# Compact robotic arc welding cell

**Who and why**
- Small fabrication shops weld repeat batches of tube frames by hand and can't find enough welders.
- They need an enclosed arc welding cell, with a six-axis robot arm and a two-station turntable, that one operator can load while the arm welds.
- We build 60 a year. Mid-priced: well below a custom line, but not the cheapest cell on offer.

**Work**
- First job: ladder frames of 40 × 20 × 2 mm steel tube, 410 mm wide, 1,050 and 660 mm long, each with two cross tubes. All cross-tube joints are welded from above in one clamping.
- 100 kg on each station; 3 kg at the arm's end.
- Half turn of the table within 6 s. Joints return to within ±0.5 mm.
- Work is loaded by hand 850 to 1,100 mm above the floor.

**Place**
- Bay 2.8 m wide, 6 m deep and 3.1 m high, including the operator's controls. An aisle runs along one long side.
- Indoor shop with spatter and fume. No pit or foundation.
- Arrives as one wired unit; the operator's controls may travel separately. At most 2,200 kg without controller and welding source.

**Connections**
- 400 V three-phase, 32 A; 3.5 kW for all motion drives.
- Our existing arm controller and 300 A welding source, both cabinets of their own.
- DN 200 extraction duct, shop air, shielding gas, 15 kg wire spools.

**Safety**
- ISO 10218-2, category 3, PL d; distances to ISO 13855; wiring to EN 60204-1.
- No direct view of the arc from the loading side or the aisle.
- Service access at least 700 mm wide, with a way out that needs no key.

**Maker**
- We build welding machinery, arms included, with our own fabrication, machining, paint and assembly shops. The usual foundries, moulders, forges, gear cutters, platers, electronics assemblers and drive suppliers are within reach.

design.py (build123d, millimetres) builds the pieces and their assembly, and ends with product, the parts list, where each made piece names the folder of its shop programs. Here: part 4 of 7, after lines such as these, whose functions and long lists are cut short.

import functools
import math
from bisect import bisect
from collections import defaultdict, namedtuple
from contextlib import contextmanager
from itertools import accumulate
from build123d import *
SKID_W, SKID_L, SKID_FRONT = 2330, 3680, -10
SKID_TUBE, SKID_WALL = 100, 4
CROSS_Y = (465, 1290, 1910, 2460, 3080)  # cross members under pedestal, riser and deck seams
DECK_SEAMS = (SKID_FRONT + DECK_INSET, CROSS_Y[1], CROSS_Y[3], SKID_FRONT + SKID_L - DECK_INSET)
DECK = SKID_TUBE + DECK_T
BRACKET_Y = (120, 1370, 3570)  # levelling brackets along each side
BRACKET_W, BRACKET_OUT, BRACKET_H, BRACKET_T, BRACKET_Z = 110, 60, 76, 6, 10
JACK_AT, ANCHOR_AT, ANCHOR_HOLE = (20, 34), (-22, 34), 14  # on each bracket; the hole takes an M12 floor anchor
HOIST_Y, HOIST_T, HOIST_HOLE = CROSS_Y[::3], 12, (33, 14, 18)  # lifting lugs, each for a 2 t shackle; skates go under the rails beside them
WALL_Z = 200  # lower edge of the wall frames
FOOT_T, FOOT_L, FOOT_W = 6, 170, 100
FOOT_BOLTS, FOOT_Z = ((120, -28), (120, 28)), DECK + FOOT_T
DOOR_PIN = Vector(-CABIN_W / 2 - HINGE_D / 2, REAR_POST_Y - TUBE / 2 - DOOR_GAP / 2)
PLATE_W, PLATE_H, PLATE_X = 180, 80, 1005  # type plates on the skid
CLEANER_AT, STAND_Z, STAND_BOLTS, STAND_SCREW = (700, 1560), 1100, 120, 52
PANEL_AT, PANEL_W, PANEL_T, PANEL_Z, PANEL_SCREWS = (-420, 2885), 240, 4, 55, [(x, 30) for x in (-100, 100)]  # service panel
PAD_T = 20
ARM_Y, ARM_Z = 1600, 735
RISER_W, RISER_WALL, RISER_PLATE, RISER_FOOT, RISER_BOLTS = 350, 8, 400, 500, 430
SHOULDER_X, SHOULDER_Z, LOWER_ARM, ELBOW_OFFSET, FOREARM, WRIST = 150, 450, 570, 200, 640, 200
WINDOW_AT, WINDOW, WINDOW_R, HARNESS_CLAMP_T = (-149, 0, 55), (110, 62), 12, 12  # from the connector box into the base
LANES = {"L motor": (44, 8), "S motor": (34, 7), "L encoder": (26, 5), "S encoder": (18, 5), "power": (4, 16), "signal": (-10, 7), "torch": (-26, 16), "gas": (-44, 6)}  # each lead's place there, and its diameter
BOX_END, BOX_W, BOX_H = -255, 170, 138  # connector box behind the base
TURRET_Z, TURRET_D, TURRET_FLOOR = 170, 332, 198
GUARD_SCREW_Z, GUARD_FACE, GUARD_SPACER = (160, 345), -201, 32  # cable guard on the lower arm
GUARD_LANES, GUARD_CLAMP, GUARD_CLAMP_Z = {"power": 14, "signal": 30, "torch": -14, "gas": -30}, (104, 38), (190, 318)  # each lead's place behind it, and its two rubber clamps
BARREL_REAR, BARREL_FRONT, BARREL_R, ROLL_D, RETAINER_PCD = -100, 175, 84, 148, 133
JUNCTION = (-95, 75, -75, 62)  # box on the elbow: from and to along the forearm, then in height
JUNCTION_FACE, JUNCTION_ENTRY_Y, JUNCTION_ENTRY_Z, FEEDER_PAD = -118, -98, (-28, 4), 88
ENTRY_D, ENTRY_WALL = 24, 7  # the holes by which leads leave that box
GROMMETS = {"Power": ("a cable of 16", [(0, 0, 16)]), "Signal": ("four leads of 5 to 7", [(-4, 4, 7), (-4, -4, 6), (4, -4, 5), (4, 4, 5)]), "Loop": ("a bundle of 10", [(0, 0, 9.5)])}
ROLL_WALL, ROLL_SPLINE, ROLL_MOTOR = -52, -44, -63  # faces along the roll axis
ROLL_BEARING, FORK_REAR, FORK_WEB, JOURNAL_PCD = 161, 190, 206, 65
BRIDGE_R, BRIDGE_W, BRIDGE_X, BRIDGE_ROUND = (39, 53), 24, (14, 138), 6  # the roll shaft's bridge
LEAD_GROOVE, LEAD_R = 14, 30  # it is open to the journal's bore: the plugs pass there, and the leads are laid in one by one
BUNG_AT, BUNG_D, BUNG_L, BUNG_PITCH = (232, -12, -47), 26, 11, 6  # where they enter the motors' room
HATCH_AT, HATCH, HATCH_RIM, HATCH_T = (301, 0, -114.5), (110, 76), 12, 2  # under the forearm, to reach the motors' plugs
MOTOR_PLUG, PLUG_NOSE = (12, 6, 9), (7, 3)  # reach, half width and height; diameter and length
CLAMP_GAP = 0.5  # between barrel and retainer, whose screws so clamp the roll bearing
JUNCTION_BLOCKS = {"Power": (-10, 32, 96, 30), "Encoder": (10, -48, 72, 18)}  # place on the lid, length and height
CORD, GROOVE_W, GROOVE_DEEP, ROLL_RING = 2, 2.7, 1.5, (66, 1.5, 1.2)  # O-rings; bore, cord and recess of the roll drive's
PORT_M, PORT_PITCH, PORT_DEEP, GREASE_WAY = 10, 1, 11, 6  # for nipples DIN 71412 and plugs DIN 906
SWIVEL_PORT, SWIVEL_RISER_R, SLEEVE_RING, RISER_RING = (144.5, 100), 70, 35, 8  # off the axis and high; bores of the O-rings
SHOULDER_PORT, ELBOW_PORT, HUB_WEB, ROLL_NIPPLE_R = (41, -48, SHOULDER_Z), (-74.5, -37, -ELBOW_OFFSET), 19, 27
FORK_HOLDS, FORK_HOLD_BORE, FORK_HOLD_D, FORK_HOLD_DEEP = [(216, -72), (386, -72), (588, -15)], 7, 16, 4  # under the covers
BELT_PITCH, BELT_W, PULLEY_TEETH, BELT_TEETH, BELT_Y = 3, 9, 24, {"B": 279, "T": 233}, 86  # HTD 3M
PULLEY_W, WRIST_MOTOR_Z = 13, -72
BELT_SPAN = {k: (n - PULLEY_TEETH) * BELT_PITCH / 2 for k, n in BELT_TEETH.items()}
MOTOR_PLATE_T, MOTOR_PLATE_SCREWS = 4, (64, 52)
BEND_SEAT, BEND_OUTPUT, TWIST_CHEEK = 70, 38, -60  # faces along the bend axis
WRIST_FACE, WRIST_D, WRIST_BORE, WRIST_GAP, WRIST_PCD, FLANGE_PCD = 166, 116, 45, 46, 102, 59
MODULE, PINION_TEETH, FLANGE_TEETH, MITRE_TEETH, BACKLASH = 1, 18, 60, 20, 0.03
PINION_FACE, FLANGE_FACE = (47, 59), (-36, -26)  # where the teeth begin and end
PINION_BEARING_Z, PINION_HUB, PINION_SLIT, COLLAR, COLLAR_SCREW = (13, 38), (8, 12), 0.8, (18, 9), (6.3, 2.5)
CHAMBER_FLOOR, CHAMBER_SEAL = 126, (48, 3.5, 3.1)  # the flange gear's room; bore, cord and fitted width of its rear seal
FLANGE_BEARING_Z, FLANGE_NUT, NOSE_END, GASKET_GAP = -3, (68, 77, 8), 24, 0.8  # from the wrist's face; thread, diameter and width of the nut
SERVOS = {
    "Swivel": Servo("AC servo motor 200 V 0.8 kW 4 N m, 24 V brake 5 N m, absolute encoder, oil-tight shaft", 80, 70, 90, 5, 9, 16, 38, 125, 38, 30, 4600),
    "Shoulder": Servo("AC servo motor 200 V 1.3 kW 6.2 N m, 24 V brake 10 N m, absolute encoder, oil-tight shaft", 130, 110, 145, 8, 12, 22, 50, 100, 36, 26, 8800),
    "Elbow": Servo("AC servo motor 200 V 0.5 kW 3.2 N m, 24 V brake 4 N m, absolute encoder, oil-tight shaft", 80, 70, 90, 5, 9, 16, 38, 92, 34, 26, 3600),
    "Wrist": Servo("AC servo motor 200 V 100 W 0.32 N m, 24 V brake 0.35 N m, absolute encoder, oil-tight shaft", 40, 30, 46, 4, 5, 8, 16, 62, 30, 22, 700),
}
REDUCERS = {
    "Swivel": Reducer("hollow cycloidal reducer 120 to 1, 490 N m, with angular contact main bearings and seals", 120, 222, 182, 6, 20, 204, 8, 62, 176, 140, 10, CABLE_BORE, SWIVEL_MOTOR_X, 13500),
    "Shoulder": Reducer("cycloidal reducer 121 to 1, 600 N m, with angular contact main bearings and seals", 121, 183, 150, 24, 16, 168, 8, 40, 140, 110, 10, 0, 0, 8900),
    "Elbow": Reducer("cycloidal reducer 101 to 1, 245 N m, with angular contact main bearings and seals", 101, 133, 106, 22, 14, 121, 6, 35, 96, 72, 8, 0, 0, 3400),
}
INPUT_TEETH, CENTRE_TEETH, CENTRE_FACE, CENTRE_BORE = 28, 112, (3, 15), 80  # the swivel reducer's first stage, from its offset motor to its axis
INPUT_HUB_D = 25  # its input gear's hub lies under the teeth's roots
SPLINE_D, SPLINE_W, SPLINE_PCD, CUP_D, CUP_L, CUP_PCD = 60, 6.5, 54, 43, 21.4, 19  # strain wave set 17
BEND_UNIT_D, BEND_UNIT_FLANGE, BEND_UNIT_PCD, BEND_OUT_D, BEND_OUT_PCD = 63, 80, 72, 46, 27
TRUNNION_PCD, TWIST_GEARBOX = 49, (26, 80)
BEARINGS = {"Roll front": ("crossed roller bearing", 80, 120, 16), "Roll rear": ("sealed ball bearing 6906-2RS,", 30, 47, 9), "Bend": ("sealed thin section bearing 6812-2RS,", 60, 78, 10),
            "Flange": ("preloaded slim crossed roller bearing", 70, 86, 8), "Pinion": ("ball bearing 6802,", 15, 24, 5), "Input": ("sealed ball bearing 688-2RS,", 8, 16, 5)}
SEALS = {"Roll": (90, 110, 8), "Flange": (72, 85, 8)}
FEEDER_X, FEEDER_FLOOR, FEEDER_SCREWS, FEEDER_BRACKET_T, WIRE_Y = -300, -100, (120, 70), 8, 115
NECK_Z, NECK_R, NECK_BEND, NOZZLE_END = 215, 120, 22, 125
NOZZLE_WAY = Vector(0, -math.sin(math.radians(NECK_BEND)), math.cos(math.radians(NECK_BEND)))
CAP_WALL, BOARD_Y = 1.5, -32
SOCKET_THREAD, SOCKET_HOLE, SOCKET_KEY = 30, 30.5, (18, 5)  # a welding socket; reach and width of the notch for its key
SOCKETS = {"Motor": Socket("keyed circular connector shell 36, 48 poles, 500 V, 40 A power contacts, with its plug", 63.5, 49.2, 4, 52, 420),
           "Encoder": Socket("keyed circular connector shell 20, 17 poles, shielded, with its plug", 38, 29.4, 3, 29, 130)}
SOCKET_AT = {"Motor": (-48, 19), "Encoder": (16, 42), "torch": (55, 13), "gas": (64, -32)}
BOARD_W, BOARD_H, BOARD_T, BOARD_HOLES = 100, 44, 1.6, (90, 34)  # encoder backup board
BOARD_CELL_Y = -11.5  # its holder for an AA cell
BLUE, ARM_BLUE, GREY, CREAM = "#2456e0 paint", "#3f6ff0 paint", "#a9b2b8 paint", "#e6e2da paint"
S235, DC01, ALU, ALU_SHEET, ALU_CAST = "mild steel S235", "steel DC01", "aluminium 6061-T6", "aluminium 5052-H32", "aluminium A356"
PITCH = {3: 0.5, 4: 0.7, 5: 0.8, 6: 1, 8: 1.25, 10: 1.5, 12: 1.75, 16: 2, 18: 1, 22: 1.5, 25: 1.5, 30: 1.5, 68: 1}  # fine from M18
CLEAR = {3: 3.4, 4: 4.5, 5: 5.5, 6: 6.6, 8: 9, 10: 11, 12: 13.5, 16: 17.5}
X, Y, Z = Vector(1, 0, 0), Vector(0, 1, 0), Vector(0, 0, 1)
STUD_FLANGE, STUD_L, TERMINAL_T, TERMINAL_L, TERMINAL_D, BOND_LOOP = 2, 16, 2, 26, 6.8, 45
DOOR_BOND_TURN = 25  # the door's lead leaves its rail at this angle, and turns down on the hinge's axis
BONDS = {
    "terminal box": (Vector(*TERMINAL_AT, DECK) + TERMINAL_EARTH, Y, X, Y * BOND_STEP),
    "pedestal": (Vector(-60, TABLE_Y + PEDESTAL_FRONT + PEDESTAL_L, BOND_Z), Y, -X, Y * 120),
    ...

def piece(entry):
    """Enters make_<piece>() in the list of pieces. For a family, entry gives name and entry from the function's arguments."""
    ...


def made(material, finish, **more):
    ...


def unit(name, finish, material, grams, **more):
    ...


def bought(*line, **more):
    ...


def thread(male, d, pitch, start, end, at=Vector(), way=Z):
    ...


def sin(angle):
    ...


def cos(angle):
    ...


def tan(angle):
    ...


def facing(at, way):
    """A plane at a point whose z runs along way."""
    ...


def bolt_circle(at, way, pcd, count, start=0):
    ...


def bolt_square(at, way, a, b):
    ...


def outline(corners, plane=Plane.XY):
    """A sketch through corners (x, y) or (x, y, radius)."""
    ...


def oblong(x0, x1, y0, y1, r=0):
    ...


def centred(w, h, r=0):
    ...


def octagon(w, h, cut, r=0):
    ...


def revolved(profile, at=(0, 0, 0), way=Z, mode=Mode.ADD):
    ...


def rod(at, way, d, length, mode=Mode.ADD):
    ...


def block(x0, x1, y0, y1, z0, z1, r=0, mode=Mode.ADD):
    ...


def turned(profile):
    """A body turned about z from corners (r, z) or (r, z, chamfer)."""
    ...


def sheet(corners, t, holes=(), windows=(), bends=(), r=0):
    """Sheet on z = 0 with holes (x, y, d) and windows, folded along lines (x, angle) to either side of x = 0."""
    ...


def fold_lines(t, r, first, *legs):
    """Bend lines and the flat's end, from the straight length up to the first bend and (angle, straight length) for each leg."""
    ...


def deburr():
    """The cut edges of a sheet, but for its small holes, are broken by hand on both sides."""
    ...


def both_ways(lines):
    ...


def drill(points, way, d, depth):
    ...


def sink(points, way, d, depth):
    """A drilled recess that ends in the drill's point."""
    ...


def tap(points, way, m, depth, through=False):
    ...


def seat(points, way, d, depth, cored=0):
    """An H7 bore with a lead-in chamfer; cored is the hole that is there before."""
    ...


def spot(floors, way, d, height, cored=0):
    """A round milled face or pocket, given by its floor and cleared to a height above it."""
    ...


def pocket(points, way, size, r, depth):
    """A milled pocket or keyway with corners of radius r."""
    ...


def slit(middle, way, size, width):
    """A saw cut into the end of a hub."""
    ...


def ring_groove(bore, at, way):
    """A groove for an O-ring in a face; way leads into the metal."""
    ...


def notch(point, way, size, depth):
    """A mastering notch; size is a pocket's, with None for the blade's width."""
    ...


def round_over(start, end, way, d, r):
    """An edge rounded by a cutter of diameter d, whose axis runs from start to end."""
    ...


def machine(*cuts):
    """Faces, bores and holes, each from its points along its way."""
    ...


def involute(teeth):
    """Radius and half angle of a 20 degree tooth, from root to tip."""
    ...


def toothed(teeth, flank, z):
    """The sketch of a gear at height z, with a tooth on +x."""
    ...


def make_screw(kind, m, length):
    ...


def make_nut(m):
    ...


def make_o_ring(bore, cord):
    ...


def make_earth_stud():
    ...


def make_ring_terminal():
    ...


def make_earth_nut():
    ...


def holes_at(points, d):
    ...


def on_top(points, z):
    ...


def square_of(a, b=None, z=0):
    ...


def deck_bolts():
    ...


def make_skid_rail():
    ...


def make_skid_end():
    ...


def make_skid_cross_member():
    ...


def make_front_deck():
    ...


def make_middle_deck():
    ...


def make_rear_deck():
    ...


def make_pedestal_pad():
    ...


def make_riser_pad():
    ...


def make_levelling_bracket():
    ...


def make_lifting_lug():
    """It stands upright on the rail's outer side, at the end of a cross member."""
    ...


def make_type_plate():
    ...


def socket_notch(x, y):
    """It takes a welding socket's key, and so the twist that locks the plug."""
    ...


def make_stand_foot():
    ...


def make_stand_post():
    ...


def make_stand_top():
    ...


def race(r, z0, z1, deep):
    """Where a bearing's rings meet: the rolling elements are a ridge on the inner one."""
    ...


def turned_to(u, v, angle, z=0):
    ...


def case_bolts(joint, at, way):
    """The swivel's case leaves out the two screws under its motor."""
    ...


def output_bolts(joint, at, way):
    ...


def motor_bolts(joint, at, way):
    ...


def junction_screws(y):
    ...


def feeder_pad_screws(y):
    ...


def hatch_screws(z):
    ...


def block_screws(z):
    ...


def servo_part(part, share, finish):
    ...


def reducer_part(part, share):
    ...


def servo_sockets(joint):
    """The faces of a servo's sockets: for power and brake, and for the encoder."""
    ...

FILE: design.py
@servo_part("motor stator", 0.58, "black paint")
def make_motor_stator(joint):
    """The flange's face lies on z = 0, and the shaft points to +z."""
    m = SERVOS[joint]
    with BuildPart() as stator:
        extrude(outline(octagon(m.frame, m.frame, 0.08 * m.frame)), -m.flange)
        extrude(outline(octagon(m.frame, m.frame, 0.325 * m.frame)), -m.stator)
        turned([(0, 0), (m.pilot / 2 - 0.015, 0), (m.pilot / 2 - 0.015, 2.5, 0.5), (0, 2.5)])
        block(0.45 * m.frame, 0.6 * m.frame, -0.16 * m.frame, 0.16 * m.frame, -m.stator, 0.35 * m.frame - m.stator, 1)  # socket for power and brake
        rod((0, 0, 8 - m.stator), Z, 0.55 * m.frame + 1, m.stator - m.flange - 12, Mode.SUBTRACT)
        Hole(m.shaft / 2 + 0.03)
        if joint != "Swivel":
            ring_groove(m.pilot + 1, (0, 0, 0), -Z)
        if joint == "Wrist":
            rod(servo_sockets(joint)[0], -X, *PLUG_NOSE, Mode.SUBTRACT)
        machine(drill(motor_bolts(joint, (0, 0, 0), Z), -Z, CLEAR[m.screw], m.flange))
    return stator.part


@servo_part("motor rotor", 0.22, "bright steel")
def make_motor_rotor(joint):
    m = SERVOS[joint]
    with BuildPart() as rotor:
        turned([(0, -m.stator - m.brake - 8), (m.shaft / 2, -m.stator - m.brake - 8), (m.shaft / 2, m.reach, 0.5), (0, m.reach)])
        rod((0, 0, 8.05 - m.stator), Z, 0.55 * m.frame, m.stator - m.flange - 12.1)
        block(m.shaft * 7 / 16, m.shaft, -m.shaft, m.shaft, 4, m.reach, mode=Mode.SUBTRACT)
    return rotor.part


@servo_part("motor brake", 0.15, "black paint")
def make_motor_brake(joint):
    m = SERVOS[joint]
    with BuildPart() as brake:
        extrude(outline(octagon(m.frame - 1, m.frame - 1, 0.325 * m.frame), Plane.XY.offset(-m.stator)), -m.brake)
        Hole(m.shaft / 2 + 0.03, m.stator + m.brake)
    return brake.part


@servo_part("motor encoder", 0.05, "black plastic")
def make_motor_encoder(joint):
    m = SERVOS[joint]
    with BuildPart() as encoder:
        revolved([(m.shaft / 2 + 0.5, 0), (0.44 * m.frame, 0), (0.42 * m.frame, m.encoder, 4), (0, m.encoder), (0, 9), (m.shaft / 2 + 0.5, 9)], (0, 0, -m.stator - m.brake), -Z)
        rod((0.35 * m.frame, 0, -m.stator - m.brake - 10), X, 12, 0.2 * m.frame)
        if joint == "Wrist":
            rod(servo_sockets(joint)[1], -X, *PLUG_NOSE, Mode.SUBTRACT)
    return encoder.part


@bought("keyed angled plug with a latch, 6 poles, 250 V 3 A", "black plastic", "PBT-GF30", 3)
def make_angled_plug():
    (reach, half, high), (d, length) = MOTOR_PLUG, PLUG_NOSE
    with BuildPart() as plug:
        block(-half, reach, -half, half, 0, high, 2)
        rod((0, 0, 0), -Z, d + 0.04, length - 0.2)
    return plug.part


@reducer_part("case", 0.52)
def make_reducer_case(joint):
    """The flange seats on z = 0, and the output faces +z."""
    g = REDUCERS[joint]
    with BuildPart() as case:
        bore = (g.bore or SERVOS[joint].shaft + 14) / 2
        turned([(0.3 * g.out + 0.05, 2 - g.sunk), (bore, 2 - g.sunk), (bore, -g.sunk), (g.pilot / 2 - 0.015, -g.sunk, 1), (g.pilot / 2 - 0.015, 0), (g.d / 2, 0), (g.d / 2, g.flange, 1), (g.pilot / 2, g.flange),
                (g.pilot / 2, g.high - 7, 1), (g.out / 2 + 0.05, g.high - 7), (g.out / 2 + 0.05, g.flange - 2), (0.3 * g.out + 0.05, g.flange - 2)])
        machine(drill(case_bolts(joint, (0, 0, 0), Z), Z, CLEAR[g.screw], g.flange))
        if g.offset:
            rod((0, 0, CENTRE_FACE[0] - 0.5), Z, MODULE * (CENTRE_TEETH + 4), g.flange, Mode.SUBTRACT)
            machine(drill((g.offset, 0, -g.sunk), Z, MODULE * (INPUT_TEETH + 3), g.sunk + g.flange - 2))
        else:
            ring_groove(g.pilot + 1, (0, 0, 0), Z)
            machine(drill((g.pcd / 2, 0, 0), Z, CLEAR[g.screw], g.flange))  # a spare hole lets the mastering pin through
    return case.part


def swivel_risers(z):
    return [(0, s * SWIVEL_RISER_R, z) for s in (-1, 1)]


@reducer_part("output", 0.45)
def make_reducer_output(joint):
    g = REDUCERS[joint]
    with BuildPart() as carrier:
        bore = (g.bore or SERVOS[joint].shaft + 14) / 2
        hub = CENTRE_BORE / 2 - 0.05 if g.offset else 0.3 * g.out
        turned([(bore, 2.05 - g.sunk), (hub, 2.05 - g.sunk), (hub, g.flange - 1.95), (g.out / 2 - 0.015, g.flange - 1.95), (g.out / 2 - 0.015, g.high, 1), (bore, g.high, 1)])
        machine(tap(output_bolts(joint, (0, 0, g.high), Z), -Z, g.out_screw, 16))
        if g.offset:  # the gears' room, and its two ways down to the base
            revolved(oblong(SWIVEL_RISER_R - 8, SWIVEL_RISER_R + 8, g.flange - 2, g.flange + 4), mode=Mode.SUBTRACT)
            machine(drill(swivel_risers(g.high), -Z, GREASE_WAY, g.high - g.flange), drill(swivel_risers(g.high), -Z, RISER_RING + 2 * CORD, GROOVE_DEEP))
        else:
            ring_groove(SERVOS[joint].shaft + 18, Z * g.high, -Z)
    return carrier.part


@bought(REDUCERS["Swivel"].name, "bright steel", "steel", 750)
def make_swivel_reducer_centre_gear():
    """It runs round the cable bore and takes the drive from the input gear to the cycloidal stage."""
    g, (z0, z1) = REDUCERS["Swivel"], CENTRE_FACE
    with BuildPart() as gear:
        revolved(oblong(0, 0.3 * g.out, 2.05 - g.sunk, g.flange - 2))
        extrude(toothed(CENTRE_TEETH, involute(CENTRE_TEETH), z0), z1 - z0)
        Hole(CENTRE_BORE / 2)
    return gear.part


@piece(lambda joint: (f"{joint} reducer input gear", unit(REDUCERS[joint].name, "bright steel", "steel", 120 if REDUCERS[joint].offset else 230)))
def make_reducer_input(joint):
    """It sits on the motor's shaft, whose flat drives it; teeth that mesh inside a cycloidal stage are drawn smooth."""
    m = SERVOS[joint]
    with BuildPart() as gear:
        z0, z1 = (TURRET_FLOOR - TURRET_Z + z for z in CENTRE_FACE)
        hub, end = (INPUT_HUB_D / 2, z1) if REDUCERS[joint].offset else (m.shaft / 2 + 6, m.reach + 28)
        if REDUCERS[joint].offset:
            extrude(toothed(INPUT_TEETH, involute(INPUT_TEETH), z0), z1 - z0)
            rod((0, 0, 0), Z, m.shaft, m.reach, Mode.SUBTRACT)
        turned([(m.shaft / 2, 6, 0.5), (hub, 6), (hub, end, 1), (0, end), (0, m.reach), (m.shaft / 2, m.reach)])
        block(m.shaft * 7 / 16, m.shaft / 2 + 1, -m.shaft / 3, m.shaft / 3, 7, m.reach)
        machine(tap((hub, 0, 14), -X, 5, 9, True))
    return gear.part


def ring_part(part, share):
    def entry(name):
        kind, d, od, w = BEARINGS[name]
        return f"{name} bearing {part} ring", unit(f"{kind} {d} x {od} x {w}", "ground steel", "bearing steel", max(1, share * 0.0048 * (od ** 2 - d ** 2) * w))
    return piece(entry)


@ring_part("outer", 0.6)
def make_outer_ring(name):
    _, d, od, w = BEARINGS[name]
    with BuildPart() as ring:
        turned([(od / 2, 0, 0.3), (od / 2, w, 0.3), *race((d + od) / 4 + 0.03, 0, w, (od - d) / 8)[::-1]])
    return ring.part


@ring_part("inner", 0.4)
def make_inner_ring(name):
    _, d, od, w = BEARINGS[name]
    with BuildPart() as ring:
        turned([(d / 2, 0, 0.4), *race((d + od) / 4, 0, w, (od - d) / 8), (d / 2, w, 0.4)])
    return ring.part


@piece(lambda name: (f"{name} seal", unit("shaft seal {} x {} x {}".format(*SEALS[name]), "black rubber", "rubber NBR", 30)))
def make_seal(name):
    d, od, w = SEALS[name]
    with BuildPart() as seal:
        turned([(od / 2 - 1.5, 0), (od / 2, 0, 0.5), (od / 2, w), (d / 2 + 1.5, w), (d / 2, 2), (d / 2 + 1.5, 1), (d / 2 + 3, w - 1.5), (od / 2 - 1.5, w - 1.5)])
    return seal.part


ROLL_GEAR = "strain wave reducer 17, cup type with a set-screw hub, 80 to 1, 22 N m"
BEND_GEAR = "strain wave reducer unit 17, 80 to 1, 22 N m, with crossed roller bearing and input shaft"
TWIST_GEAR = "low-backlash planetary gearbox 24 mm, 15 to 1, 8 arcmin, 3 N m and 5 N m at peak, with input shaft"
PULLEY_D = PULLEY_TEETH * BELT_PITCH / math.pi - 0.76


@bought(ROLL_GEAR, "grey steel", "cast iron", 60)
def make_roll_circular_spline():
    with BuildPart() as ring:
        turned([(CUP_D / 2 + 0.1, 0), (SPLINE_D / 2 - 0.01, 0, 0.5), (SPLINE_D / 2 - 0.01, SPLINE_W), (CUP_D / 2 + 0.1, SPLINE_W)])
        machine(drill(bolt_circle((0, 0, 0), Z, SPLINE_PCD, 12), Z, CLEAR[3], SPLINE_W))
    return ring.part


@bought(ROLL_GEAR, "bright steel", "alloy steel", 30)
def make_roll_flexspline():
    with BuildPart() as cup:
        r = CUP_D / 2
        turned([(5.5, -CUP_L), (r, -CUP_L, 1), (r, SPLINE_W), (r - 0.8, SPLINE_W), (r - 0.8, 0.8 - CUP_L, 0.8), (13.6, 0.8 - CUP_L), (13.6, 3.6 - CUP_L), (5.5, 3.6 - CUP_L)])
        machine(drill(bolt_circle((0, 0, -CUP_L), Z, CUP_PCD, 6), Z, CLEAR[4], 3.6))
    return cup.part


@bought(ROLL_GEAR, "bright steel", "bearing steel", 45)
def make_roll_wave_generator():
    with BuildPart() as plug:
        turned([(4, 0), (CUP_D / 2 - 0.9, 0, 0.5), (CUP_D / 2 - 0.9, SPLINE_W), (9.4, SPLINE_W), (9.4, 14.5), (4, 14.5, 0.4)])
        machine(tap((9.4, 0, 11.5), -X, 3, 6, True))
    return plug.part


@bought(BEND_GEAR, "grey steel", "steel", 380)
def make_bend_reducer_case():
    with BuildPart() as case:
        turned([(BEND_OUT_D / 2 + 0.05, -26), (BEND_UNIT_D / 2 - 0.015, -26, 0.8), (BEND_UNIT_D / 2 - 0.015, 0), (BEND_UNIT_FLANGE / 2, 0), (BEND_UNIT_FLANGE / 2, 5), (12, 5), (12, 8),
                (4.03, 8), (4.03, -3), (BEND_OUT_D / 2 + 0.05, -3)])
        machine(drill(bolt_circle((0, 0, 0), Z, BEND_UNIT_PCD, 8, 22.5), Z, CLEAR[3], 5))
    return case.part


@bought(BEND_GEAR, "bright steel", "alloy steel", 190)
def make_bend_reducer_flexspline():
    with BuildPart() as cup:
        face, r = BEND_OUTPUT - BEND_SEAT, BEND_OUT_D / 2 - 0.015
        turned([(0, face), (r, face, 0.5), (r, -3.05), (r - 2, -3.05), (r - 2, face + 15), (0, face + 15)])
        machine(tap(bolt_circle((0, 0, face), Z, BEND_OUT_PCD, 6), Z, 5, 9))
    return cup.part


@bought(BEND_GEAR, "bright steel", "bearing steel", 70)
def make_bend_wave_generator():
    with BuildPart() as shaft:
        turned([(0, -10), (20.8, -10), (20.8, -3.05), (4, -3.05), (4, 22, 0.5), (0, 22)])
        block(3.5, 5, -4, 4, 10, 22, mode=Mode.SUBTRACT)
    return shaft.part


@bought(TWIST_GEAR, "grey steel", "steel", 110)
def make_twist_gearbox():
    with BuildPart() as case:
        x0, x1 = TWIST_GEARBOX
        turned([(4.03, x0), (11.985, x0, 0.8), (11.985, x1, 0.5), (3.03, x1), (3.03, x1 - 10), (9, x1 - 10), (9, x0 + 10), (4.03, x0 + 10)])
        block(-13, -11.5, -6, 6, 50, 60, mode=Mode.SUBTRACT)  # flat for the set screw
    return case.part


@bought(TWIST_GEAR, "bright steel", "steel", 25)
def make_twist_gearbox_input():
    with BuildPart() as shaft:
        x0 = TWIST_GEARBOX[0]
        turned([(0, 8), (4, 8, 0.5), (4, x0 + 10.05), (8, x0 + 10.05), (8, x0 + 26), (3, x0 + 26), (3, x0 + 36), (0, x0 + 36)])
        block(3.5, 5, -4, 4, 8, 19, mode=Mode.SUBTRACT)
    return shaft.part


@bought(TWIST_GEAR, "bright steel", "steel", 25)
def make_twist_gearbox_output():
    with BuildPart() as shaft:
        x0, x1 = TWIST_GEARBOX
        turned([(0, x0 + 36.05), (3.05, x0 + 36.05), (3.05, x0 + 26.05), (8, x0 + 26.05), (8, x1 - 10.05), (2.995, x1 - 10.05), (2.995, x1 + 14, 0.4), (0, x1 + 14)])
    return shaft.part


@bought("one-piece clamp collar 8 x 18 x 9 for an M3 screw", "blackened steel", "steel C45", 12)
def make_clamp_collar():
    """At 2 N m on its screw, it closes the pinion's slit hub on the gearbox's shaft with a grip of 6 N m."""
    (d, w), (x, y) = COLLAR, COLLAR_SCREW
    with BuildPart() as collar:
        turned([(PINION_HUB[0] / 2, 0, 0.3), (d / 2, 0, 0.5), (d / 2, w, 0.5), (PINION_HUB[0] / 2, w, 0.3)])
        block(0, d, -0.5, 0.5, 0, w, mode=Mode.SUBTRACT)
        machine(spot((x, y, w / 2), -Y, 5.8, d / 2), drill((x, y, w / 2), -Y, 3.2, y), tap((x, -0.5, w / 2), -Y, 3, 7.5, True))
    return collar.part


@bought("mitre bevel gear, module 1, 20 teeth, bore 8, hardened", "blackened steel", "steel C45", 15)
def make_mitre_gear():
    """The apex of its pitch cone is the origin."""
    pitch = MODULE * MITRE_TEETH / 2
    out = lambda r: (r - pitch / cos(45)) * cos(45)
    flank = lambda z: [(z * (pitch + out(r)) / (pitch - out(r)), a / cos(45)) for r, a in involute(MITRE_TEETH / cos(45))]
    with BuildPart() as gear:
        loft([toothed(MITRE_TEETH, flank(z), z) for z in (6, 12)], ruled=True)
        revolved([(0, 8), (6.4, 8), (8.2, 6.2), (11, 9), (8.5, 11.5), (0, 11.5)], mode=Mode.INTERSECT)
        revolved([(0, 11), (8, 11), (8, 19), (5.5, 19), (5.5, 20), (0, 20)])
        Hole(4)
        machine(tap((8, 0, 14), -X, 3, 5, True))
    return gear.part


@bought("hubless flanged timing pulley HTD 3M, 24 teeth, 13 wide, bore 8", "aluminium", ALU, 13)
def make_timing_pulley():
    with BuildPart() as pulley:
        r, w = PULLEY_D / 2, PULLEY_W / 2  # teeth drawn smooth
        turned([(4, -w, 0.4), (13, -w), (13, 1.3 - w), (r, 1.3 - w), (r, w - 1.3), (13, w - 1.3), (13, w), (4, w, 0.4)])
        machine(tap((r, 0, 0), -X, 4, 8, True))
    return pulley.part


@piece(lambda axis: ({"B": "Bend", "T": "Twist"}[axis] + " belt", unit(f"timing belt HTD 3M, 3 mm pitch, 9 wide, {BELT_TEETH[axis]} teeth", "black rubber", "rubber", 16, flexible=True)))
def make_belt(axis):
    with BuildPart() as belt:
        with BuildSketch():
            with Locations((BELT_SPAN[axis] / 2, 0)):
                SlotCenterToCenter(BELT_SPAN[axis], PULLEY_D + 2.4)
                SlotCenterToCenter(BELT_SPAN[axis], PULLEY_D, mode=Mode.SUBTRACT)
        extrude(amount=BELT_W / 2, both=True)
    return belt.part


@bought("quad ring 48 x 3.5", "black rubber", "rubber NBR", 2)
def make_chamber_seal():
    bore, cord, _ = CHAMBER_SEAL
    with BuildPart() as ring:
        revolved(oblong(bore / 2, bore / 2 + cord, -cord / 2, cord / 2, 1.2))
    return ring.part


@bought("cable tie 4.8 x 160", "black plastic", "PA6", 1, flexible=True)
def make_cable_tie():
    with BuildPart() as tie:
        for grow, mode in ((1.2, Mode.ADD), (0, Mode.SUBTRACT)):  # round the bridge and the wrist leads
            block(-BRIDGE_R[1] - grow, 11 - BRIDGE_R[0] + grow, -BRIDGE_W / 2 - grow, BRIDGE_W / 2 + grow, -2.4, 2.4, 1 + grow, mode)
    return tie.part


@bought("slit rubber grommet 26 for four leads of 4", "black rubber", "rubber NBR", 9)
def make_lead_grommet():
    r, lip = BUNG_D / 2 + 0.2, BUNG_D / 2 + 1.5
    with BuildPart() as grommet:
        turned([(0, -2), (lip, -2, 1), (lip, 0), (r, 0), (r, BUNG_L), (lip, BUNG_L), (lip, BUNG_L + 2, 0.5), (0, BUNG_L + 2)])
        machine(drill(square_of(BUNG_PITCH, z=-2), Z, 4, BUNG_L + 4))
    return grommet.part


@piece(lambda name: (f"{name} grommet", unit(f"slit rubber strain relief grommet {ENTRY_D} for {GROMMETS[name][0]}", "black rubber", "rubber NBR", 5)))
def make_entry_grommet(name):
    """Its hole in the elbow housing presses it shut on the leads."""
    r, lip = ENTRY_D / 2 + 0.3, ENTRY_D / 2 + 1.5
    with BuildPart() as grommet:
        turned([(0, -2), (lip, -2, 1), (lip, 0), (r, 0), (r, ENTRY_WALL), (lip, ENTRY_WALL), (lip, ENTRY_WALL + 2, 0.5), (0, ENTRY_WALL + 2)])
        machine(*[drill((x, y, -2), Z, d, ENTRY_WALL + 4) for x, y, d in GROMMETS[name][1]])
        if name == "Loop":  # a wide mouth for the leads' bend
            machine(sink((0, 0, ENTRY_WALL + 2), -Z, 14, 2))
    return grommet.part


@bought("blanking plug 16", "black plastic", "HDPE", 1)
def make_blanking_plug():
    with BuildPart() as plug:
        turned([(0, -4), (FORK_HOLD_D / 2 + 0.04, -4, 0.5), (FORK_HOLD_D / 2 + 0.04, 0), (9, 0), (9, 1), (0, 1)])
    return plug.part


@bought("end cap seal 40 x 4", "black rubber", "rubber NBR", 8)
def make_chamber_cap():
    with BuildPart() as cap:
        turned([(0, 0), (20, 0, 0.5), (20, 4), (18, 4), (18, 1.5), (0, 1.5)])
    return cap.part


# ---------------------------------------------------------------- arm: turned and cut pieces
@made("steel C45", "blackened steel")
def make_roll_shaft():
    """Rear ring, offset bridge and hollow journal: the torch cable enters from the side and leaves on the axis. The bridge is narrow and rounded, to clear it over the whole roll."""
    (inner, r), (x0, x1), half, land = BRIDGE_R, BRIDGE_X, BRIDGE_W / 2, SEALS["Roll"][0] / 2
    with BuildPart() as shaft:
        rear, front = ROLL_SPLINE + CUP_L, FORK_REAR + 4.5  # the spigot at the rear centres the flexspline
        turned([(0, rear - 3), (5.495, rear - 3, 0.5), (5.495, rear), (15, rear, 0.5), (15, -9), (18, -9), (18, -4), (r, -4, 1), (r, x1 + 6, 1), (land, x1 + 6), (land, ROLL_BEARING, 1),
                (40, ROLL_BEARING), (40, front, 1), (0, front)])
        for way in (Y, -Y):
            machine(pocket(Z * (x0 + x1) / 2 - way * r, way, (2 * r + 24, x1 - x0), 10, r - half),
                    pocket(Vector((r + 12 - inner) / 2, 0, (x0 + x1) / 2) - way * half, way, (r + 12 + inner, x1 - x0), 10, half + 0.5))
        machine(*[round_over(*[Vector(2 - inner, 0, z) - way * half for z in (x0 + 11, x1 - 11)], way, 2 * BRIDGE_ROUND + 4, BRIDGE_ROUND) for way in (Y, -Y)])
        machine(spot((0, 0, x1 - 2), -Z, 50, front - x1 + 2), drill((-LEAD_R, 0, front), -Z, LEAD_GROOVE, front - x1 + 5),
                tap(bolt_circle((0, 0, front), Z, JOURNAL_PCD, 8, 22.5), -Z, 6, 15), tap(bolt_circle((0, 0, rear), Z, CUP_PCD, 6), Z, 4, 8))
    return shaft.part


@made(ALU, ARM_BLUE)
def make_bearing_retainer():
    with BuildPart() as retainer:
        turned([(60, CLAMP_GAP, 0.3), (ROLL_D / 2, CLAMP_GAP, 0.5), (ROLL_D / 2, 12, 1), (55, 12, 0.5), (55, 4), (53, 4), (53, 2), (60, 2)])
        machine(spot(bolt_circle((0, 0, 6), Z, RETAINER_PCD, 8, 22.5), -Z, 10, 6), drill(bolt_circle((0, 0, 6), Z, RETAINER_PCD, 8, 22.5), -Z, CLEAR[5], 6 - CLAMP_GAP),
                notch((0, ROLL_D / 2 + 3, 12), -Z, (None, 14), 6))
    return retainer.part


@made("steel C45", "bright steel")
def make_seal_sleeve():
    with BuildPart() as sleeve:
        turned([(40.02, 0, 1), (45, 0, 1), (45, 13, 1), (40.02, 13, 1)])
    return sleeve.part


@made(ALU, "aluminium")
def make_roll_motor_flange():
    """The key for the wave generator's set screw passes through its grease outlet, which a screw with thread sealant then shuts."""
    with BuildPart() as flange:
        t = ROLL_WALL - ROLL_MOTOR
        turned([(15, 0, 0.5), (47, 0, 0.5), (47, t, 0.5), (32.985, t), (32.985, t + 3.5, 0.5), (30.5, t + 3.5), (30.5, t - 3), (15, t - 3)])
        machine(drill(bolt_circle((0, 0, 0), Z, 80, 4, 45), Z, CLEAR[5], t), tap(motor_bolts("Wrist", (0, 0, 0), Z), Z, 4, t - 3, True),
                tap((47, 0, 7.5), -X, 4, 8), drill((47, 0, 7.5), -X, 3.3, 33), tap((-ROLL_NIPPLE_R, 0, 0), Z, 6, t - 3, True))
    return flange.part


SLEEVE_Z = TURRET_Z + REDUCERS["Swivel"].sunk + 0.1
SLEEVE_L = TURRET_FLOOR - 2.6 - SLEEVE_Z


@made(ALU, "aluminium")
def make_swivel_sleeve():
    """With an O-ring in each end it closes the grease room between the swivel's motor and its reducer, and keeps it from the cable bore."""
    r, bore, recess, deep = SERVOS["Swivel"].pilot / 2 - 0.05, 15.5, SLEEVE_RING / 2 + CORD, GROOVE_DEEP - 0.1
    with BuildPart() as sleeve:
        turned([(bore, deep), (recess, deep), (recess, 0), (r, 0, 0.5), (r, SLEEVE_L, 0.5), (recess, SLEEVE_L), (recess, SLEEVE_L - deep), (bore, SLEEVE_L - deep)])
    return sleeve.part


CAP_PROFILE = [(0, 0), (42, 0, 6), (66, 86, 6), (81, 86)]  # inside of the spun cap, from its crown


@made("aluminium 1050-H14", ARM_BLUE)
def make_motor_cap():
    with BuildPart() as cap:
        (crown, _, r0), (mouth, deep, r1), (rim, _) = CAP_PROFILE[1:]
        lean = CAP_WALL * tan(math.degrees(math.atan2(deep, mouth - crown)) / 2)
        revolved([*CAP_PROFILE, (rim, deep - CAP_WALL), (mouth + lean, deep - CAP_WALL, r1 - CAP_WALL), (crown + lean, -CAP_WALL, r0 + CAP_WALL), (0, -CAP_WALL)])
        machine(drill(bolt_circle((0, 0, deep), Z, 151, 4, 45), -Z, CLEAR[4], CAP_WALL))
    return cap.part


@made(ALU_SHEET, ARM_BLUE)
def make_junction_lid():
    with BuildPart() as lid:
        x0, x1, z0, z1 = JUNCTION
        sheet(oblong(x0 + 3, x1 - 3, z0 + 3, z1 - 3, 11), 3, [(p.X, p.Z, CLEAR[5]) for p in junction_screws(0)] + holes_at(block_screws(0), CLEAR[4]))
    return lid.part


def terminal_strip(length, high):
    block(-length / 2, length / 2, -10, 10, 0, high, 2)
    machine(tap([(s * (length / 2 - 8), 0, 0) for s in (-1, 1)], Z, 4, 9))


@bought("plug-in terminal block 400 V 16 A with keyed plugs, 18 poles at 5.08", "#d8dad4 plastic", "PA6", 70)
def make_plug_block():
    with BuildPart() as strip:
        terminal_strip(96, 18)
    return strip.part


@bought("two-tier plug-in terminal block 400 V 16 A with keyed plugs, 2 x 18 poles at 5.08", "#d8dad4 plastic", "PA6", 130)
def make_power_plug_block():
    with BuildPart() as strip:
        terminal_strip(*JUNCTION_BLOCKS["Power"][2:])
    return strip.part


@bought("shielded signal terminal block 50 V with keyed plugs, one of 12 poles and four of 6, each with a screen clamp", "grey steel", "zinc", 80)
def make_signal_plug_block():
    with BuildPart() as strip:
        terminal_strip(*JUNCTION_BLOCKS["Encoder"][2:])
    return strip.part


@made(ALU_SHEET, ARM_BLUE)
def make_hatch_lid():
    with BuildPart() as lid:
        sheet(centred(HATCH[0] + 2 * HATCH_RIM, HATCH[1] + 2 * HATCH_RIM, 6), HATCH_T, holes_at(hatch_screws(0), CLEAR[4]))
    return lid.part


@made(S235, "zinc steel")
def make_motor_plate():
    with BuildPart() as plate:
        a, b = MOTOR_PLATE_SCREWS  # slots to tighten the belt
        sheet(centred(a + 14, b + 12, 7), MOTOR_PLATE_T, [(0, 0, SERVOS["Wrist"].pilot + 0.2)], [oblong(p.X - 3.7, p.X + 3.7, p.Y - 2.25, p.Y + 2.25, 2) for p in square_of(a, b)])
        machine(tap(motor_bolts("Wrist", (0, 0, 0), Z), Z, 4, MOTOR_PLATE_T, True))
    return plate.part


@made("aluminium 7075-T6", "aluminium")
def make_wrist_trunnion():
    with BuildPart() as trunnion:
        turned([(10, -5), (19.985, -5, 0.5), (19.985, 0), (30, 0, 0.8), (30, 16), (33, 16), (33, 18, 0.3), (8, 18, 0.4), (8, 13), (6.5, 13), (6.5, 4), (8, 4), (8, -1, 0.4), (10, -1)])
        machine(spot(bolt_circle((0, 0, 13), Z, TRUNNION_PCD, 4, 45), -Z, 8, 5), drill(bolt_circle((0, 0, 13), Z, TRUNNION_PCD, 4, 45), -Z, CLEAR[4], 13))
    return trunnion.part


@made("steel C45", "bright steel")
def make_twist_input_shaft():
    with BuildPart() as shaft:
        turned([(0, -12.5), (4, -12.5, 0.5), (4, 18), (5.5, 18), (5.5, 19.5), (4, 19.5), (4, 32, 0.5), (0, 32)])
        machine(pocket([(4, 0, z) for z in (-7, 26)], -X, (12, 7), 2.5, 0.5))  # flats for the set screws of gear and pulley
    return shaft.part


@made("alloy steel 42CrMo4", "bright steel")
def make_twist_pinion():
    """It runs in two bearings of its own, so that the gearbox only turns it. The tooth gaps run out through the front bearing's shoulder."""
    (_, d, _, w), (hub, hub_l), (z0, z1) = BEARINGS["Pinion"], PINION_HUB, PINION_FACE
    r, shoulder = MODULE * (PINION_TEETH + 2) / 2, PINION_BEARING_Z[1] + w
    with BuildPart() as gaps:
        rod((0, 0, shoulder), Z, 2 * r + 2, z1 - shoulder)
        extrude(toothed(PINION_TEETH, involute(PINION_TEETH), shoulder), z1 - shoulder, mode=Mode.SUBTRACT)
    with BuildPart() as pinion:
        turned([(0, 0), (hub / 2, 0, 0.2), (hub / 2, hub_l), (d / 2, hub_l, 0.5), (d / 2, shoulder), (d / 2 + 1, shoulder), (d / 2 + 1, z0), (r, z0), (r, z1), (0, z1)])
        add(gaps.part, mode=Mode.SUBTRACT)
        machine(seat((0, 0, 0), Z, 6, 14), slit(Z * (hub_l / 2 - 1), -Y, (hub + 2, hub_l), PINION_SLIT))
    return pinion.part


@made("steel C45", "bright steel")
def make_pinion_spacer():
    _, d, _, w = BEARINGS["Pinion"]
    length = PINION_BEARING_Z[1] - PINION_BEARING_Z[0] - w
    with BuildPart() as spacer:
        turned([(d / 2 + 0.05, 0, 0.15), (d / 2 + 1.3, 0, 0.15), (d / 2 + 1.3, length, 0.15), (d / 2 + 0.05, length, 0.15)])
    return spacer.part


@made("alloy steel 42CrMo4", "bright steel")
def make_hollow_flange():
    (_, d, _, w), m, (bore, _, fitted) = BEARINGS["Flange"], FLANGE_NUT[0], CHAMBER_SEAL
    r, face, floor, (z0, z1) = MODULE * (FLANGE_TEETH + 2) / 2, WRIST - WRIST_FACE, CHAMBER_FLOOR - WRIST_FACE, FLANGE_FACE
    nut, relief, collar = FLANGE_BEARING_Z - FLANGE_NUT[2], FLANGE_BEARING_Z - 2, FLANGE_BEARING_Z + w
    with BuildPart() as gaps:
        rod((0, 0, z0), Z, 2 * r + 2, z1 - z0)
        extrude(toothed(FLANGE_TEETH, involute(FLANGE_TEETH), z0), z1 - z0, mode=Mode.SUBTRACT)
    with BuildPart() as flange:
        turned([(WRIST_BORE / 2, floor + 0.5, 0.5), (bore / 2, floor + 0.5, 0.3), (bore / 2, floor + fitted), (28, floor + fitted), (28, z0), (r, z0), (r, z1), (27.5, z1), (27.5, nut),
                (m / 2, nut, 0.6), (m / 2, relief), (m / 2 - 1, relief), (m / 2 - 1, relief + 2.5), (d / 2, relief + 2.5, 0.4), (d / 2, collar), (38, collar), (38, collar + 6, 0.5), (36, collar + 6),
                (36, face, 0.8), (24.5, face, 0.5), (24.5, face - 4), (WRIST_BORE / 2, face - 4)])
        thread(True, m, PITCH[m], nut, relief)
        add(gaps.part, mode=Mode.SUBTRACT)
        machine(tap(bolt_circle((0, 0, face), Z, FLANGE_PCD, 4, 45), -Z, 5, 10), seat((-FLANGE_PCD / 2, 0, face), -Z, 5, 7), notch((39, 0, face), -Z, (14, None), 5))
    return flange.part


@made("steel C45", "blackened steel")
def make_flange_nut():
    """It clamps the bearing's inner ring, and is set with threadlocker by a pin spanner."""
    m, d, w = FLANGE_NUT
    with BuildPart() as nut:
        turned([(m / 2, 0), (d / 2, 0, 0.5), (d / 2, w, 0.5), (m / 2, w)])
        thread(False, m, PITCH[m], 0, w)
        machine(*[sink(way * d / 2 + Z * w / 2, -way, 3, 2) for way in (X, Y, -X, -Y)])
    return nut.part


@bought("diamond locating pin, head 5 g6 x 5, shank 5 n6 x 7", "ground steel", "steel", 2)
def make_flange_pin():
    """Its head is relieved toward the flange's recess, so that it only clocks the torch."""
    with BuildPart() as pin:
        turned([(0, -7), (2.508, -7, 0.4), (2.508, 0), (2.495, 0), (2.495, 5, 0.5), (0, 5)])
        for side in (1, -1):
            extrude(outline([(side * 0.2, -3), (side * 2, 0), (side * 0.2, 3), (side * 3, 3), (side * 3, -3)]), 5, mode=Mode.SUBTRACT)
    return pin.part


@made("rubber NBR", "black rubber")
def make_harness_clamp():
    """The base's window presses its slit shut on the leads, so that the swivel's twist doesn't reach their plugs."""
    w, h = [side + 2 for side in WINDOW]
    with BuildPart() as clamp:
        sheet(centred(w, h, WINDOW_R + 1), HARNESS_CLAMP_T, [(y, 0, d) for y, d in LANES.values()], [oblong(LANES["gas"][0], w, -0.5, 0.5)])
    return clamp.part


@made("rubber NBR", "black rubber")
def make_flange_gasket():
    with BuildPart() as gasket:
        sheet(WRIST_D - 1, 1, [(0, 0, BEARINGS["Flange"][2] + 1)] + holes_at(bolt_circle((0, 0, 0), Z, WRIST_PCD, 6, 30), CLEAR[5]))
    return gasket.part


@made(ALU, ARM_BLUE)
def make_flange_housing():
    """Its screws clamp the bearing's outer ring; the gasket fills the gap that is left to the wrist."""
    (_, _, od, w), (_, seal_d, seal_w), screws = BEARINGS["Flange"], SEALS["Flange"], bolt_circle((0, 0, NOSE_END - 9), Z, WRIST_PCD, 6, 30)
    with BuildPart() as housing:
        turned([(od / 2, GASKET_GAP, 0.5), (WRIST_D / 2, GASKET_GAP, 0.5), (WRIST_D / 2, NOSE_END, 1.5), (seal_d / 2, NOSE_END, 0.5), (seal_d / 2, NOSE_END - seal_w),
                (40, NOSE_END - seal_w), (40, FLANGE_BEARING_Z + w), (od / 2, FLANGE_BEARING_Z + w)])
        machine(spot(screws, -Z, 9.5, 9), drill(screws, -Z, CLEAR[5], NOSE_END - 9 - GASKET_GAP), notch((WRIST_D / 2 - 4, 0, NOSE_END), -Z, (16, None), 3))
    return housing.part

@made(S235, ARM_BLUE)
def make_feeder_bracket():
    t, r = FEEDER_BRACKET_T, 12
    with BuildPart() as bracket:
        lines, end = fold_lines(t, r, -FEEDER_FLOOR - r, (-90, 104))
        sheet([(-27, 20, 6), (27, 20, 6), (70, 150, 10), (end, 150, 8), (end, 390, 8), (50, 390, 8), (50, 222, 10), (-27, 200, 10)], t, bends=lines, r=r)
        deburr()
        machine(drill([(-p.Z, -p.X, t) for p in feeder_pad_screws(0)], -Z, CLEAR[6], t), drill(bolt_square((t - FEEDER_FLOOR, -FEEDER_X, 25 - FEEDER_PAD), X, *FEEDER_SCREWS), -X, 7, t))
    return bracket.part


@made(DC01, "black paint")
def make_cable_guard():
    with BuildPart() as guard:
        lines, end = fold_lines(2, 6, 46, (-90, 21))
        sheet(oblong(-end, end, 65, 410, 5), 2, [(0, z, 7) for z in GUARD_SCREW_Z], bends=both_ways(lines), r=6)
        deburr()
    return guard.part


@made("rubber NBR", "black rubber")
def make_guard_clamp():
    """The cable guard presses it on to the lower arm and its slit shut on the leads, so that shoulder and elbow each keep their own slack."""
    w, h = GUARD_CLAMP
    with BuildPart() as clamp:
        sheet(oblong(-w / 2 - 0.5, w / 2 + 0.5, -GUARD_SPACER / 2, h - GUARD_SPACER / 2, 6), HARNESS_CLAMP_T,
              [(x, 0, LANES[lead][1]) for lead, x in GUARD_LANES.items()], [oblong(GUARD_LANES["gas"], w, -0.5, 0.5)])
    return clamp.part


@bought("spacer sleeve 6.4 x 12 x 32", "aluminium", "aluminium", 7)
def make_guard_spacer():
    with BuildPart() as spacer:
        turned([(3.2, 0), (6, 0), (6, GUARD_SPACER), (3.2, GUARD_SPACER)])
    return spacer.part


def socket_screws(name, z):
    return bolt_square((*SOCKET_AT[name], z), Z, SOCKETS[name].pitch, SOCKETS[name].pitch)


@made(S235, ARM_BLUE)
def make_connector_plate():
    with BuildPart() as plate:
        bores = {"torch": SOCKET_HOLE, "gas": CLEAR[12], **{name: s.barrel + 1 for name, s in SOCKETS.items()}}
        sheet(centred(BOX_W, BOX_H - 4, 6), PANEL_T, holes_at(square_of(BOX_W - 26, BOX_H - 22), CLEAR[5]) + [(*SOCKET_AT[name], d) for name, d in bores.items()], [socket_notch(*SOCKET_AT["torch"])])
        machine(*[tap(socket_screws(name, 0), Z, s.screw, PANEL_T, True) for name, s in SOCKETS.items()], tap(bolt_square((0, BOARD_Y, 0), Z, *BOARD_HOLES), Z, 3, PANEL_T, True))
    return plate.part


@piece(lambda name: (f"{name} socket", unit(SOCKETS[name].name, "grey steel", "aluminium", SOCKETS[name].grams)))
def make_base_socket(name):
    s = SOCKETS[name]
    with BuildPart() as socket:
        r = s.barrel / 2  # MIL-DTL-5015
        extrude(outline(centred(s.flange, s.flange, 4)), 4)
        revolved([(0, -16), (r, -16), (r, 14), (r + 3, 14), (r + 3, 32, 2), (r - 4, 36), (0.6 * r + 4, 50), (0, 50)])
        machine(drill(square_of(s.pitch), Z, CLEAR[s.screw], 4))
    return socket.part


@made("FR4", "green")
def make_backup_board():
    """Passes the controller's 5 V and data pairs to the six absolute encoders. Only the lithium cell feeds their battery pins, so that they see its true voltage."""
    with BuildPart() as board:
        block(-BOARD_W / 2, BOARD_W / 2, -BOARD_H / 2, BOARD_H / 2, 0, BOARD_T)
        machine(drill(square_of(*BOARD_HOLES), Z, 3.2, BOARD_T), drill([(s * 23.2, BOARD_CELL_Y - s * 6, 0) for s in (-1, 1)], Z, 2.6, BOARD_T))
    return board.part


@bought("spacer sleeve 3.2 x 6 x 6", "white plastic", "PA6", 1)
def make_board_spacer():
    with BuildPart() as spacer:
        turned([(1.6, 0), (3, 0), (3, 6), (1.6, 6)])
    return spacer.part


# ---------------------------------------------------------------- welding gear
TORCH = "air-cooled robot welding torch 300 A"
SHOCK_SENSOR = "torch shock sensor 24 V for a hollow wrist, with a torch seat insulated to EN 60974-7"


@bought("four-roll wire feeder 42 V 100 W with gas valve, on an insulating foot", "#1c2422 plastic", "aluminium", 5200)
def make_wire_feeder():
    with BuildPart() as feeder:
        block(-82, 82, -25, 75, FEEDER_FLOOR, 20, 10)
        revolved([(0, -25), (62, -25, 8), (62, 78), (0, 78)], (0, 0, 15), Y)
        block(-72, 72, 78, 140, -35, 48, 6)
        block(40, 90, -25, 20, 15, 58, 5)  # inlets for welding current and gas
        rod((40, WIRE_Y, 48), Z, 26, 70)
        rod((-105, WIRE_Y, 0), X, 34, 220)
        for x, z in ((-24, -14), (24, -14), (-24, 20), (24, 20)):
            rod((x, 140, z), Y, 30, 8)
        machine(tap(bolt_square((0, 25, FEEDER_FLOOR), Z, *FEEDER_SCREWS), Z, 6, 14))
    return feeder.part


@bought(SHOCK_SENSOR, "#77836f paint", "aluminium", 850)
def make_shock_sensor():
    with BuildPart() as sensor:
        revolved([(14, -3), (24.48, -3), (24.48, 0), (38, 0), (38, 6), (45, 6, 2), (45, 62, 4), (38, 76), (27, 76), (27, 73), (21, 73), (21, 53), (14, 53)])
        machine(drill(bolt_circle((0, 0, 0), Z, FLANGE_PCD, 4, 45), Z, CLEAR[5], 12), spot(bolt_circle((0, 0, 12), Z, FLANGE_PCD, 4, 45), -Z, 9.5, 64),
                drill((-FLANGE_PCD / 2, 0, 0), Z, 5.02, 6))
    return sensor.part


@bought(SHOCK_SENSOR, "black plastic", "FR4", 30)
def make_torch_insulator():
    """The sensor's seat for the torch, of glass epoxy; it keeps the welding voltage off the arm."""
    with BuildPart() as bush:
        revolved([(14, 53), (21, 53), (21, 73), (24, 73), (24, 76), (16, 76), (16, 56), (14, 56)])
        thread(False, 32, 1.5, 76, 56)
    return bush.part


@bought(TORCH, "chrome", "brass", 200)
def make_torch_nut():
    with BuildPart() as nut:
        revolved([(0, 58), (16, 58), (16, 76), (23, 76), (23, 102, 3), (0, 102)])
        thread(True, 32, 1.5, 76, 58)
    return nut.part


def along_nozzle(distance):
    """A point on the nozzle's axis, so far beyond the neck's bend."""
    return Vector(0, NECK_R * (cos(NECK_BEND) - 1), NECK_Z + NECK_R * sin(NECK_BEND)) + NOZZLE_WAY * distance


@bought(TORCH, "black plastic", "copper", 450)
def make_torch_neck():
    with BuildPart() as neck:
        revolved([(0, 102), (18, 102), (17, 135), (12, 145), (12, 160), (9, 164), (9, NECK_Z), (0, NECK_Z)])
        with BuildSketch(Plane.XY.offset(NECK_Z)):
            Circle(9)
        revolve(axis=Axis((0, -NECK_R, NECK_Z), X), revolution_arc=NECK_BEND)
        rod(along_nozzle(0), NOZZLE_WAY, 18, 25)
    return neck.part


@bought(TORCH, "chrome", "copper", 110)
def make_gas_nozzle():
    with BuildPart() as nozzle:
        revolved([(0, 25), (10, 25), (10, 95), (8, NOZZLE_END), (6.5, NOZZLE_END), (8, 80), (3, 80), (3, NOZZLE_END - 2), (0, NOZZLE_END - 2)], along_nozzle(0), NOZZLE_WAY)
    return nozzle.part


# ---------------------------------------------------------------- placing the copies, in the order of assembly
PLACES, BODIES, JOINS, JOINTS, COUPLES, STOPS, FOLLOWERS = defaultdict(list), defaultdict(list, frame=[]), [], [], [], [], []
STEPS, BENCH = [[]], [("frame", Location())]


def lay(at, z=Z, x=None):
    return Location(Plane(at, x, z) if x else facing(at, z))


def in_cell(point, frame=None):
    return [round(v, 3) for v in ((frame or BENCH[-1][1]) * Pos(point)).position]


def way_in_cell(way, frame=None):
    frame = frame or BENCH[-1][1]
    return [round(v, 6) for v in (frame * Pos(way)).position - frame.position]


def coming(way, far):
    return {"path": [way_in_cell(move) for move in way]} if isinstance(way, list) else {"from": way_in_cell(way), "travel": far}


@contextmanager
def on(body=None, frame=Location()):
    """What follows belongs to this body and is placed in this frame, which lies in the one before."""
    BENCH.append((body or BENCH[-1][0], BENCH[-1][1] * frame))
    yield
    BENCH.pop()


@contextmanager
def group(name, way=Z, far=300, body=None, frame=Location()):
    """What follows is built aside, and then comes in as one."""
    with on(body, frame):
        STEPS.append([])
        yield
        steps = STEPS.pop()
        STEPS[-1] += [{"group": name, "steps": steps}, {"put": ["@" + name], **coming(way, far)}]


def copy_of(maker, at, body=None):
    maker, *size = maker if isinstance(maker, tuple) else (maker,)
    name = maker.named(*size)
    PLACES[name].append(BENCH[-1][1] * at)
    BODIES[body or BENCH[-1][0]].append(f"{name}-{len(PLACES[name])}")
    return f"{name}-{len(PLACES[name])}"


def join(names, **joins):
    JOINS.extend([name, other, kind] for name in names for kind, others in joins.items() for other in others)
    return names


def put(maker, *places, way=Z, far=150, **joins):
    """One step: copies of a piece, and the copies that each is joined to."""
    names = [copy_of(maker, at) for at in places or [Location()]]
    STEPS[-1].append({"put": names, **coming(way, far)})
    return join(names, **joins)


def put_unit(at, *parts, way=Z, far=150, **joins):
    """One step: the parts of a bought unit, each a piece, [piece, body] or [piece, body, degrees that it is turned]. The joins are those of the first."""
    names = [copy_of(part[0], at * Rot(0, 0, sum(part[2:])), part[1]) if isinstance(part, list) else copy_of(part, at) for part in parts]
    STEPS[-1].append({"put": names, **coming(way, far)})
    join(names[:1], **joins)
    return names


def screws(kind, m, length, points, way=Z, *beyond):
    """beyond: further moves on the way out, where there is no room along the axis."""
    return put((make_screw, kind, m, length), *[lay(p, way) for p in points], way=[way * (length + 3), *beyond] if beyond else way, far=length + 20)


def set_screw(m, length, tip, z, way=X):
    return screws("Set screw", m, length, [way * (tip + length) + Z * z], way)


def bearing(name, at, outer, inner, way=Z, far=80):
    return put_unit(at, [(make_outer_ring, name), outer], [(make_inner_ring, name), inner], way=way, far=far)


def o_ring(bore, face, way):
    """In a groove or recess of a face that looks along way."""
    return put((make_o_ring, bore, CORD), Pos(Vector(face) + way * (CORD / 2 - GROOVE_DEEP)), way=way, far=90)


def hinge(name, fixed, moves, at=(0, 0, 0), axis=Z, **more):
    JOINTS.append({"name": name, "type": "hinge", "on": fixed, "moves": moves, "at": in_cell(at), "axis": way_in_cell(axis), **more})


def couple(follows, drive, between, **more):
    COUPLES.append({"follows": follows, "drive": drive, "between": between, **more})


def bond_ends(name):
    """Where the two studs of an earth lead stand in the cell, with x along the lead. The door's leads to the foot of its post."""
    if name == "door":
        way = Vector(-sin(DOOR_BOND_TURN), cos(DOOR_BOND_TURN))
        at = DOOR_PIN - way * (TERMINAL_L + BOND_LOOP)
        return lay(at + Z * WALL_Z, -Z, way), lay(at + Z * FOOT_Z, Z, way)
    at, out, way, step = BONDS[name]
    return lay(at, out, way), lay(Vector(at.X, at.Y, DECK) + step, Z, way)


def bond_seats(name):
    """Body and place of both ring terminals. The cast base has a bare pad and a screw in place of a stud."""
    near, far = bond_ends(name)
    return ("door" if name == "door" else "frame", near * Pos(0, 0, STUD_FLANGE * (name != "arm base"))), ("frame", far * Pos(0, 0, STUD_FLANGE))


def fit_stud(name, to, end=0):
    with on(frame=BENCH[-1][1].inverse() * bond_ends(name)[end]):
        put(make_earth_stud, far=30, weld=to)


def fit_earth_leads(*names):
    for name in names:
        for end, (body, seat_at) in enumerate(bond_seats(name)):
            with on(body, BENCH[-1][1].inverse() * seat_at):
                put(make_ring_terminal, far=20)
                if name == "arm base" and not end:
                    screws("Cap screw", 6, 12, [Z * TERMINAL_T])
                else:
                    put(make_earth_nut, Pos(0, 0, TERMINAL_T), far=20)


def fit_skid():
    x, y0, y1, z = (SKID_W - SKID_TUBE) / 2, SKID_FRONT + SKID_TUBE / 2, SKID_FRONT + SKID_L - SKID_TUBE / 2, SKID_TUBE / 2
    rails = put(make_skid_rail, lay((-x, y0, z), Y, X)) + put(make_skid_end, lay((-x, y0, z), X, Y), weld=["Skid rail-1"])
    rails += put(make_skid_rail, lay((x, y0, z), Y, -X), weld=rails[1:])
    rails += put(make_skid_end, lay((-x, y1, z), X, -Y), weld=rails[::2])
    cross = put(make_skid_cross_member, *[lay((z - x, y, z), X) for y in CROSS_Y], weld=rails[::2])
    pad = put(make_pedestal_pad, Pos(0, y0 + z, SKID_TUBE - PAD_T), weld=[rails[1], cross[0]])
    pads = put(make_riser_pad, *[Pos(s * RISER_BOLTS / 2, ARM_Y, SKID_TUBE - PAD_T) for s in (-1, 1)], weld=cross[1:3])
    for maker, y, seam, under in zip((make_front_deck, make_middle_deck, make_rear_deck), DECK_SEAMS, DECK_SEAMS[1:], (rails[1:2] + cross[:2] + pad, cross[1:4] + pads, cross[3:] + rails[3:])):
        field = put(maker, Pos(0, y, SKID_TUBE), weld=rails[::2] + under)  # stitch welds
        for name in BONDS:
            if y < bond_ends(name)[1].position.Y < seam:
                fit_stud(name, field, 1)
    screws("Hex bolt", 10, 16, deck_bolts())
    sides = ([(-x - z, y, 90) for y in BRACKET_Y], [(0, y0 - z, 180)], [(x + z, y, -90) for y in BRACKET_Y], [(0, y1 + z, 0)])
    jacks = []
    for rail, places in zip(rails, sides):
        for at in places:
            bracket = put(make_levelling_bracket, turned_to(*at, BRACKET_Z), weld=[rail])
            jacks.append((turned_to(*at) * Pos(*JACK_AT, BRACKET_Z + BRACKET_T)).position)
            put((make_nut, 16), Pos(jacks[-1]), weld=bracket)
    screws("Hex bolt", 16, 70, on_top(jacks, 70))
    for rail, side in zip(rails[::2], (-1, 1)):
        put(make_lifting_lug, *[lay((side * SKID_W / 2, y + side * HOIST_T / 2, z), Y * -side, X * side) for y in HOIST_Y], weld=[rail])
    put(make_type_plate, *[lay((s * PLATE_X, SKID_FRONT, z), -Y) for s in (-1, 1)], way=-Y, glue=rails[1:2])


def fit_stand(name, at, load):
    with on(frame=Pos(*at)):
        with group(name):
            foot = put(make_stand_foot, Pos(0, 0, DECK))
            put(make_stand_top, Pos(0, 0, STAND_Z - FOOT_T), weld=put(make_stand_post, Pos(0, 0, FOOT_Z), weld=foot))
        screws("Hex bolt", 10, 16, square_of(STAND_BOLTS, z=FOOT_Z))
        put(load, Pos(0, 0, STAND_Z))
        for way in (X, -X):
            screws("Hex bolt", 8, 20, [way * STAND_SCREW + Z * (STAND_Z + 8)], Z, way * 60)
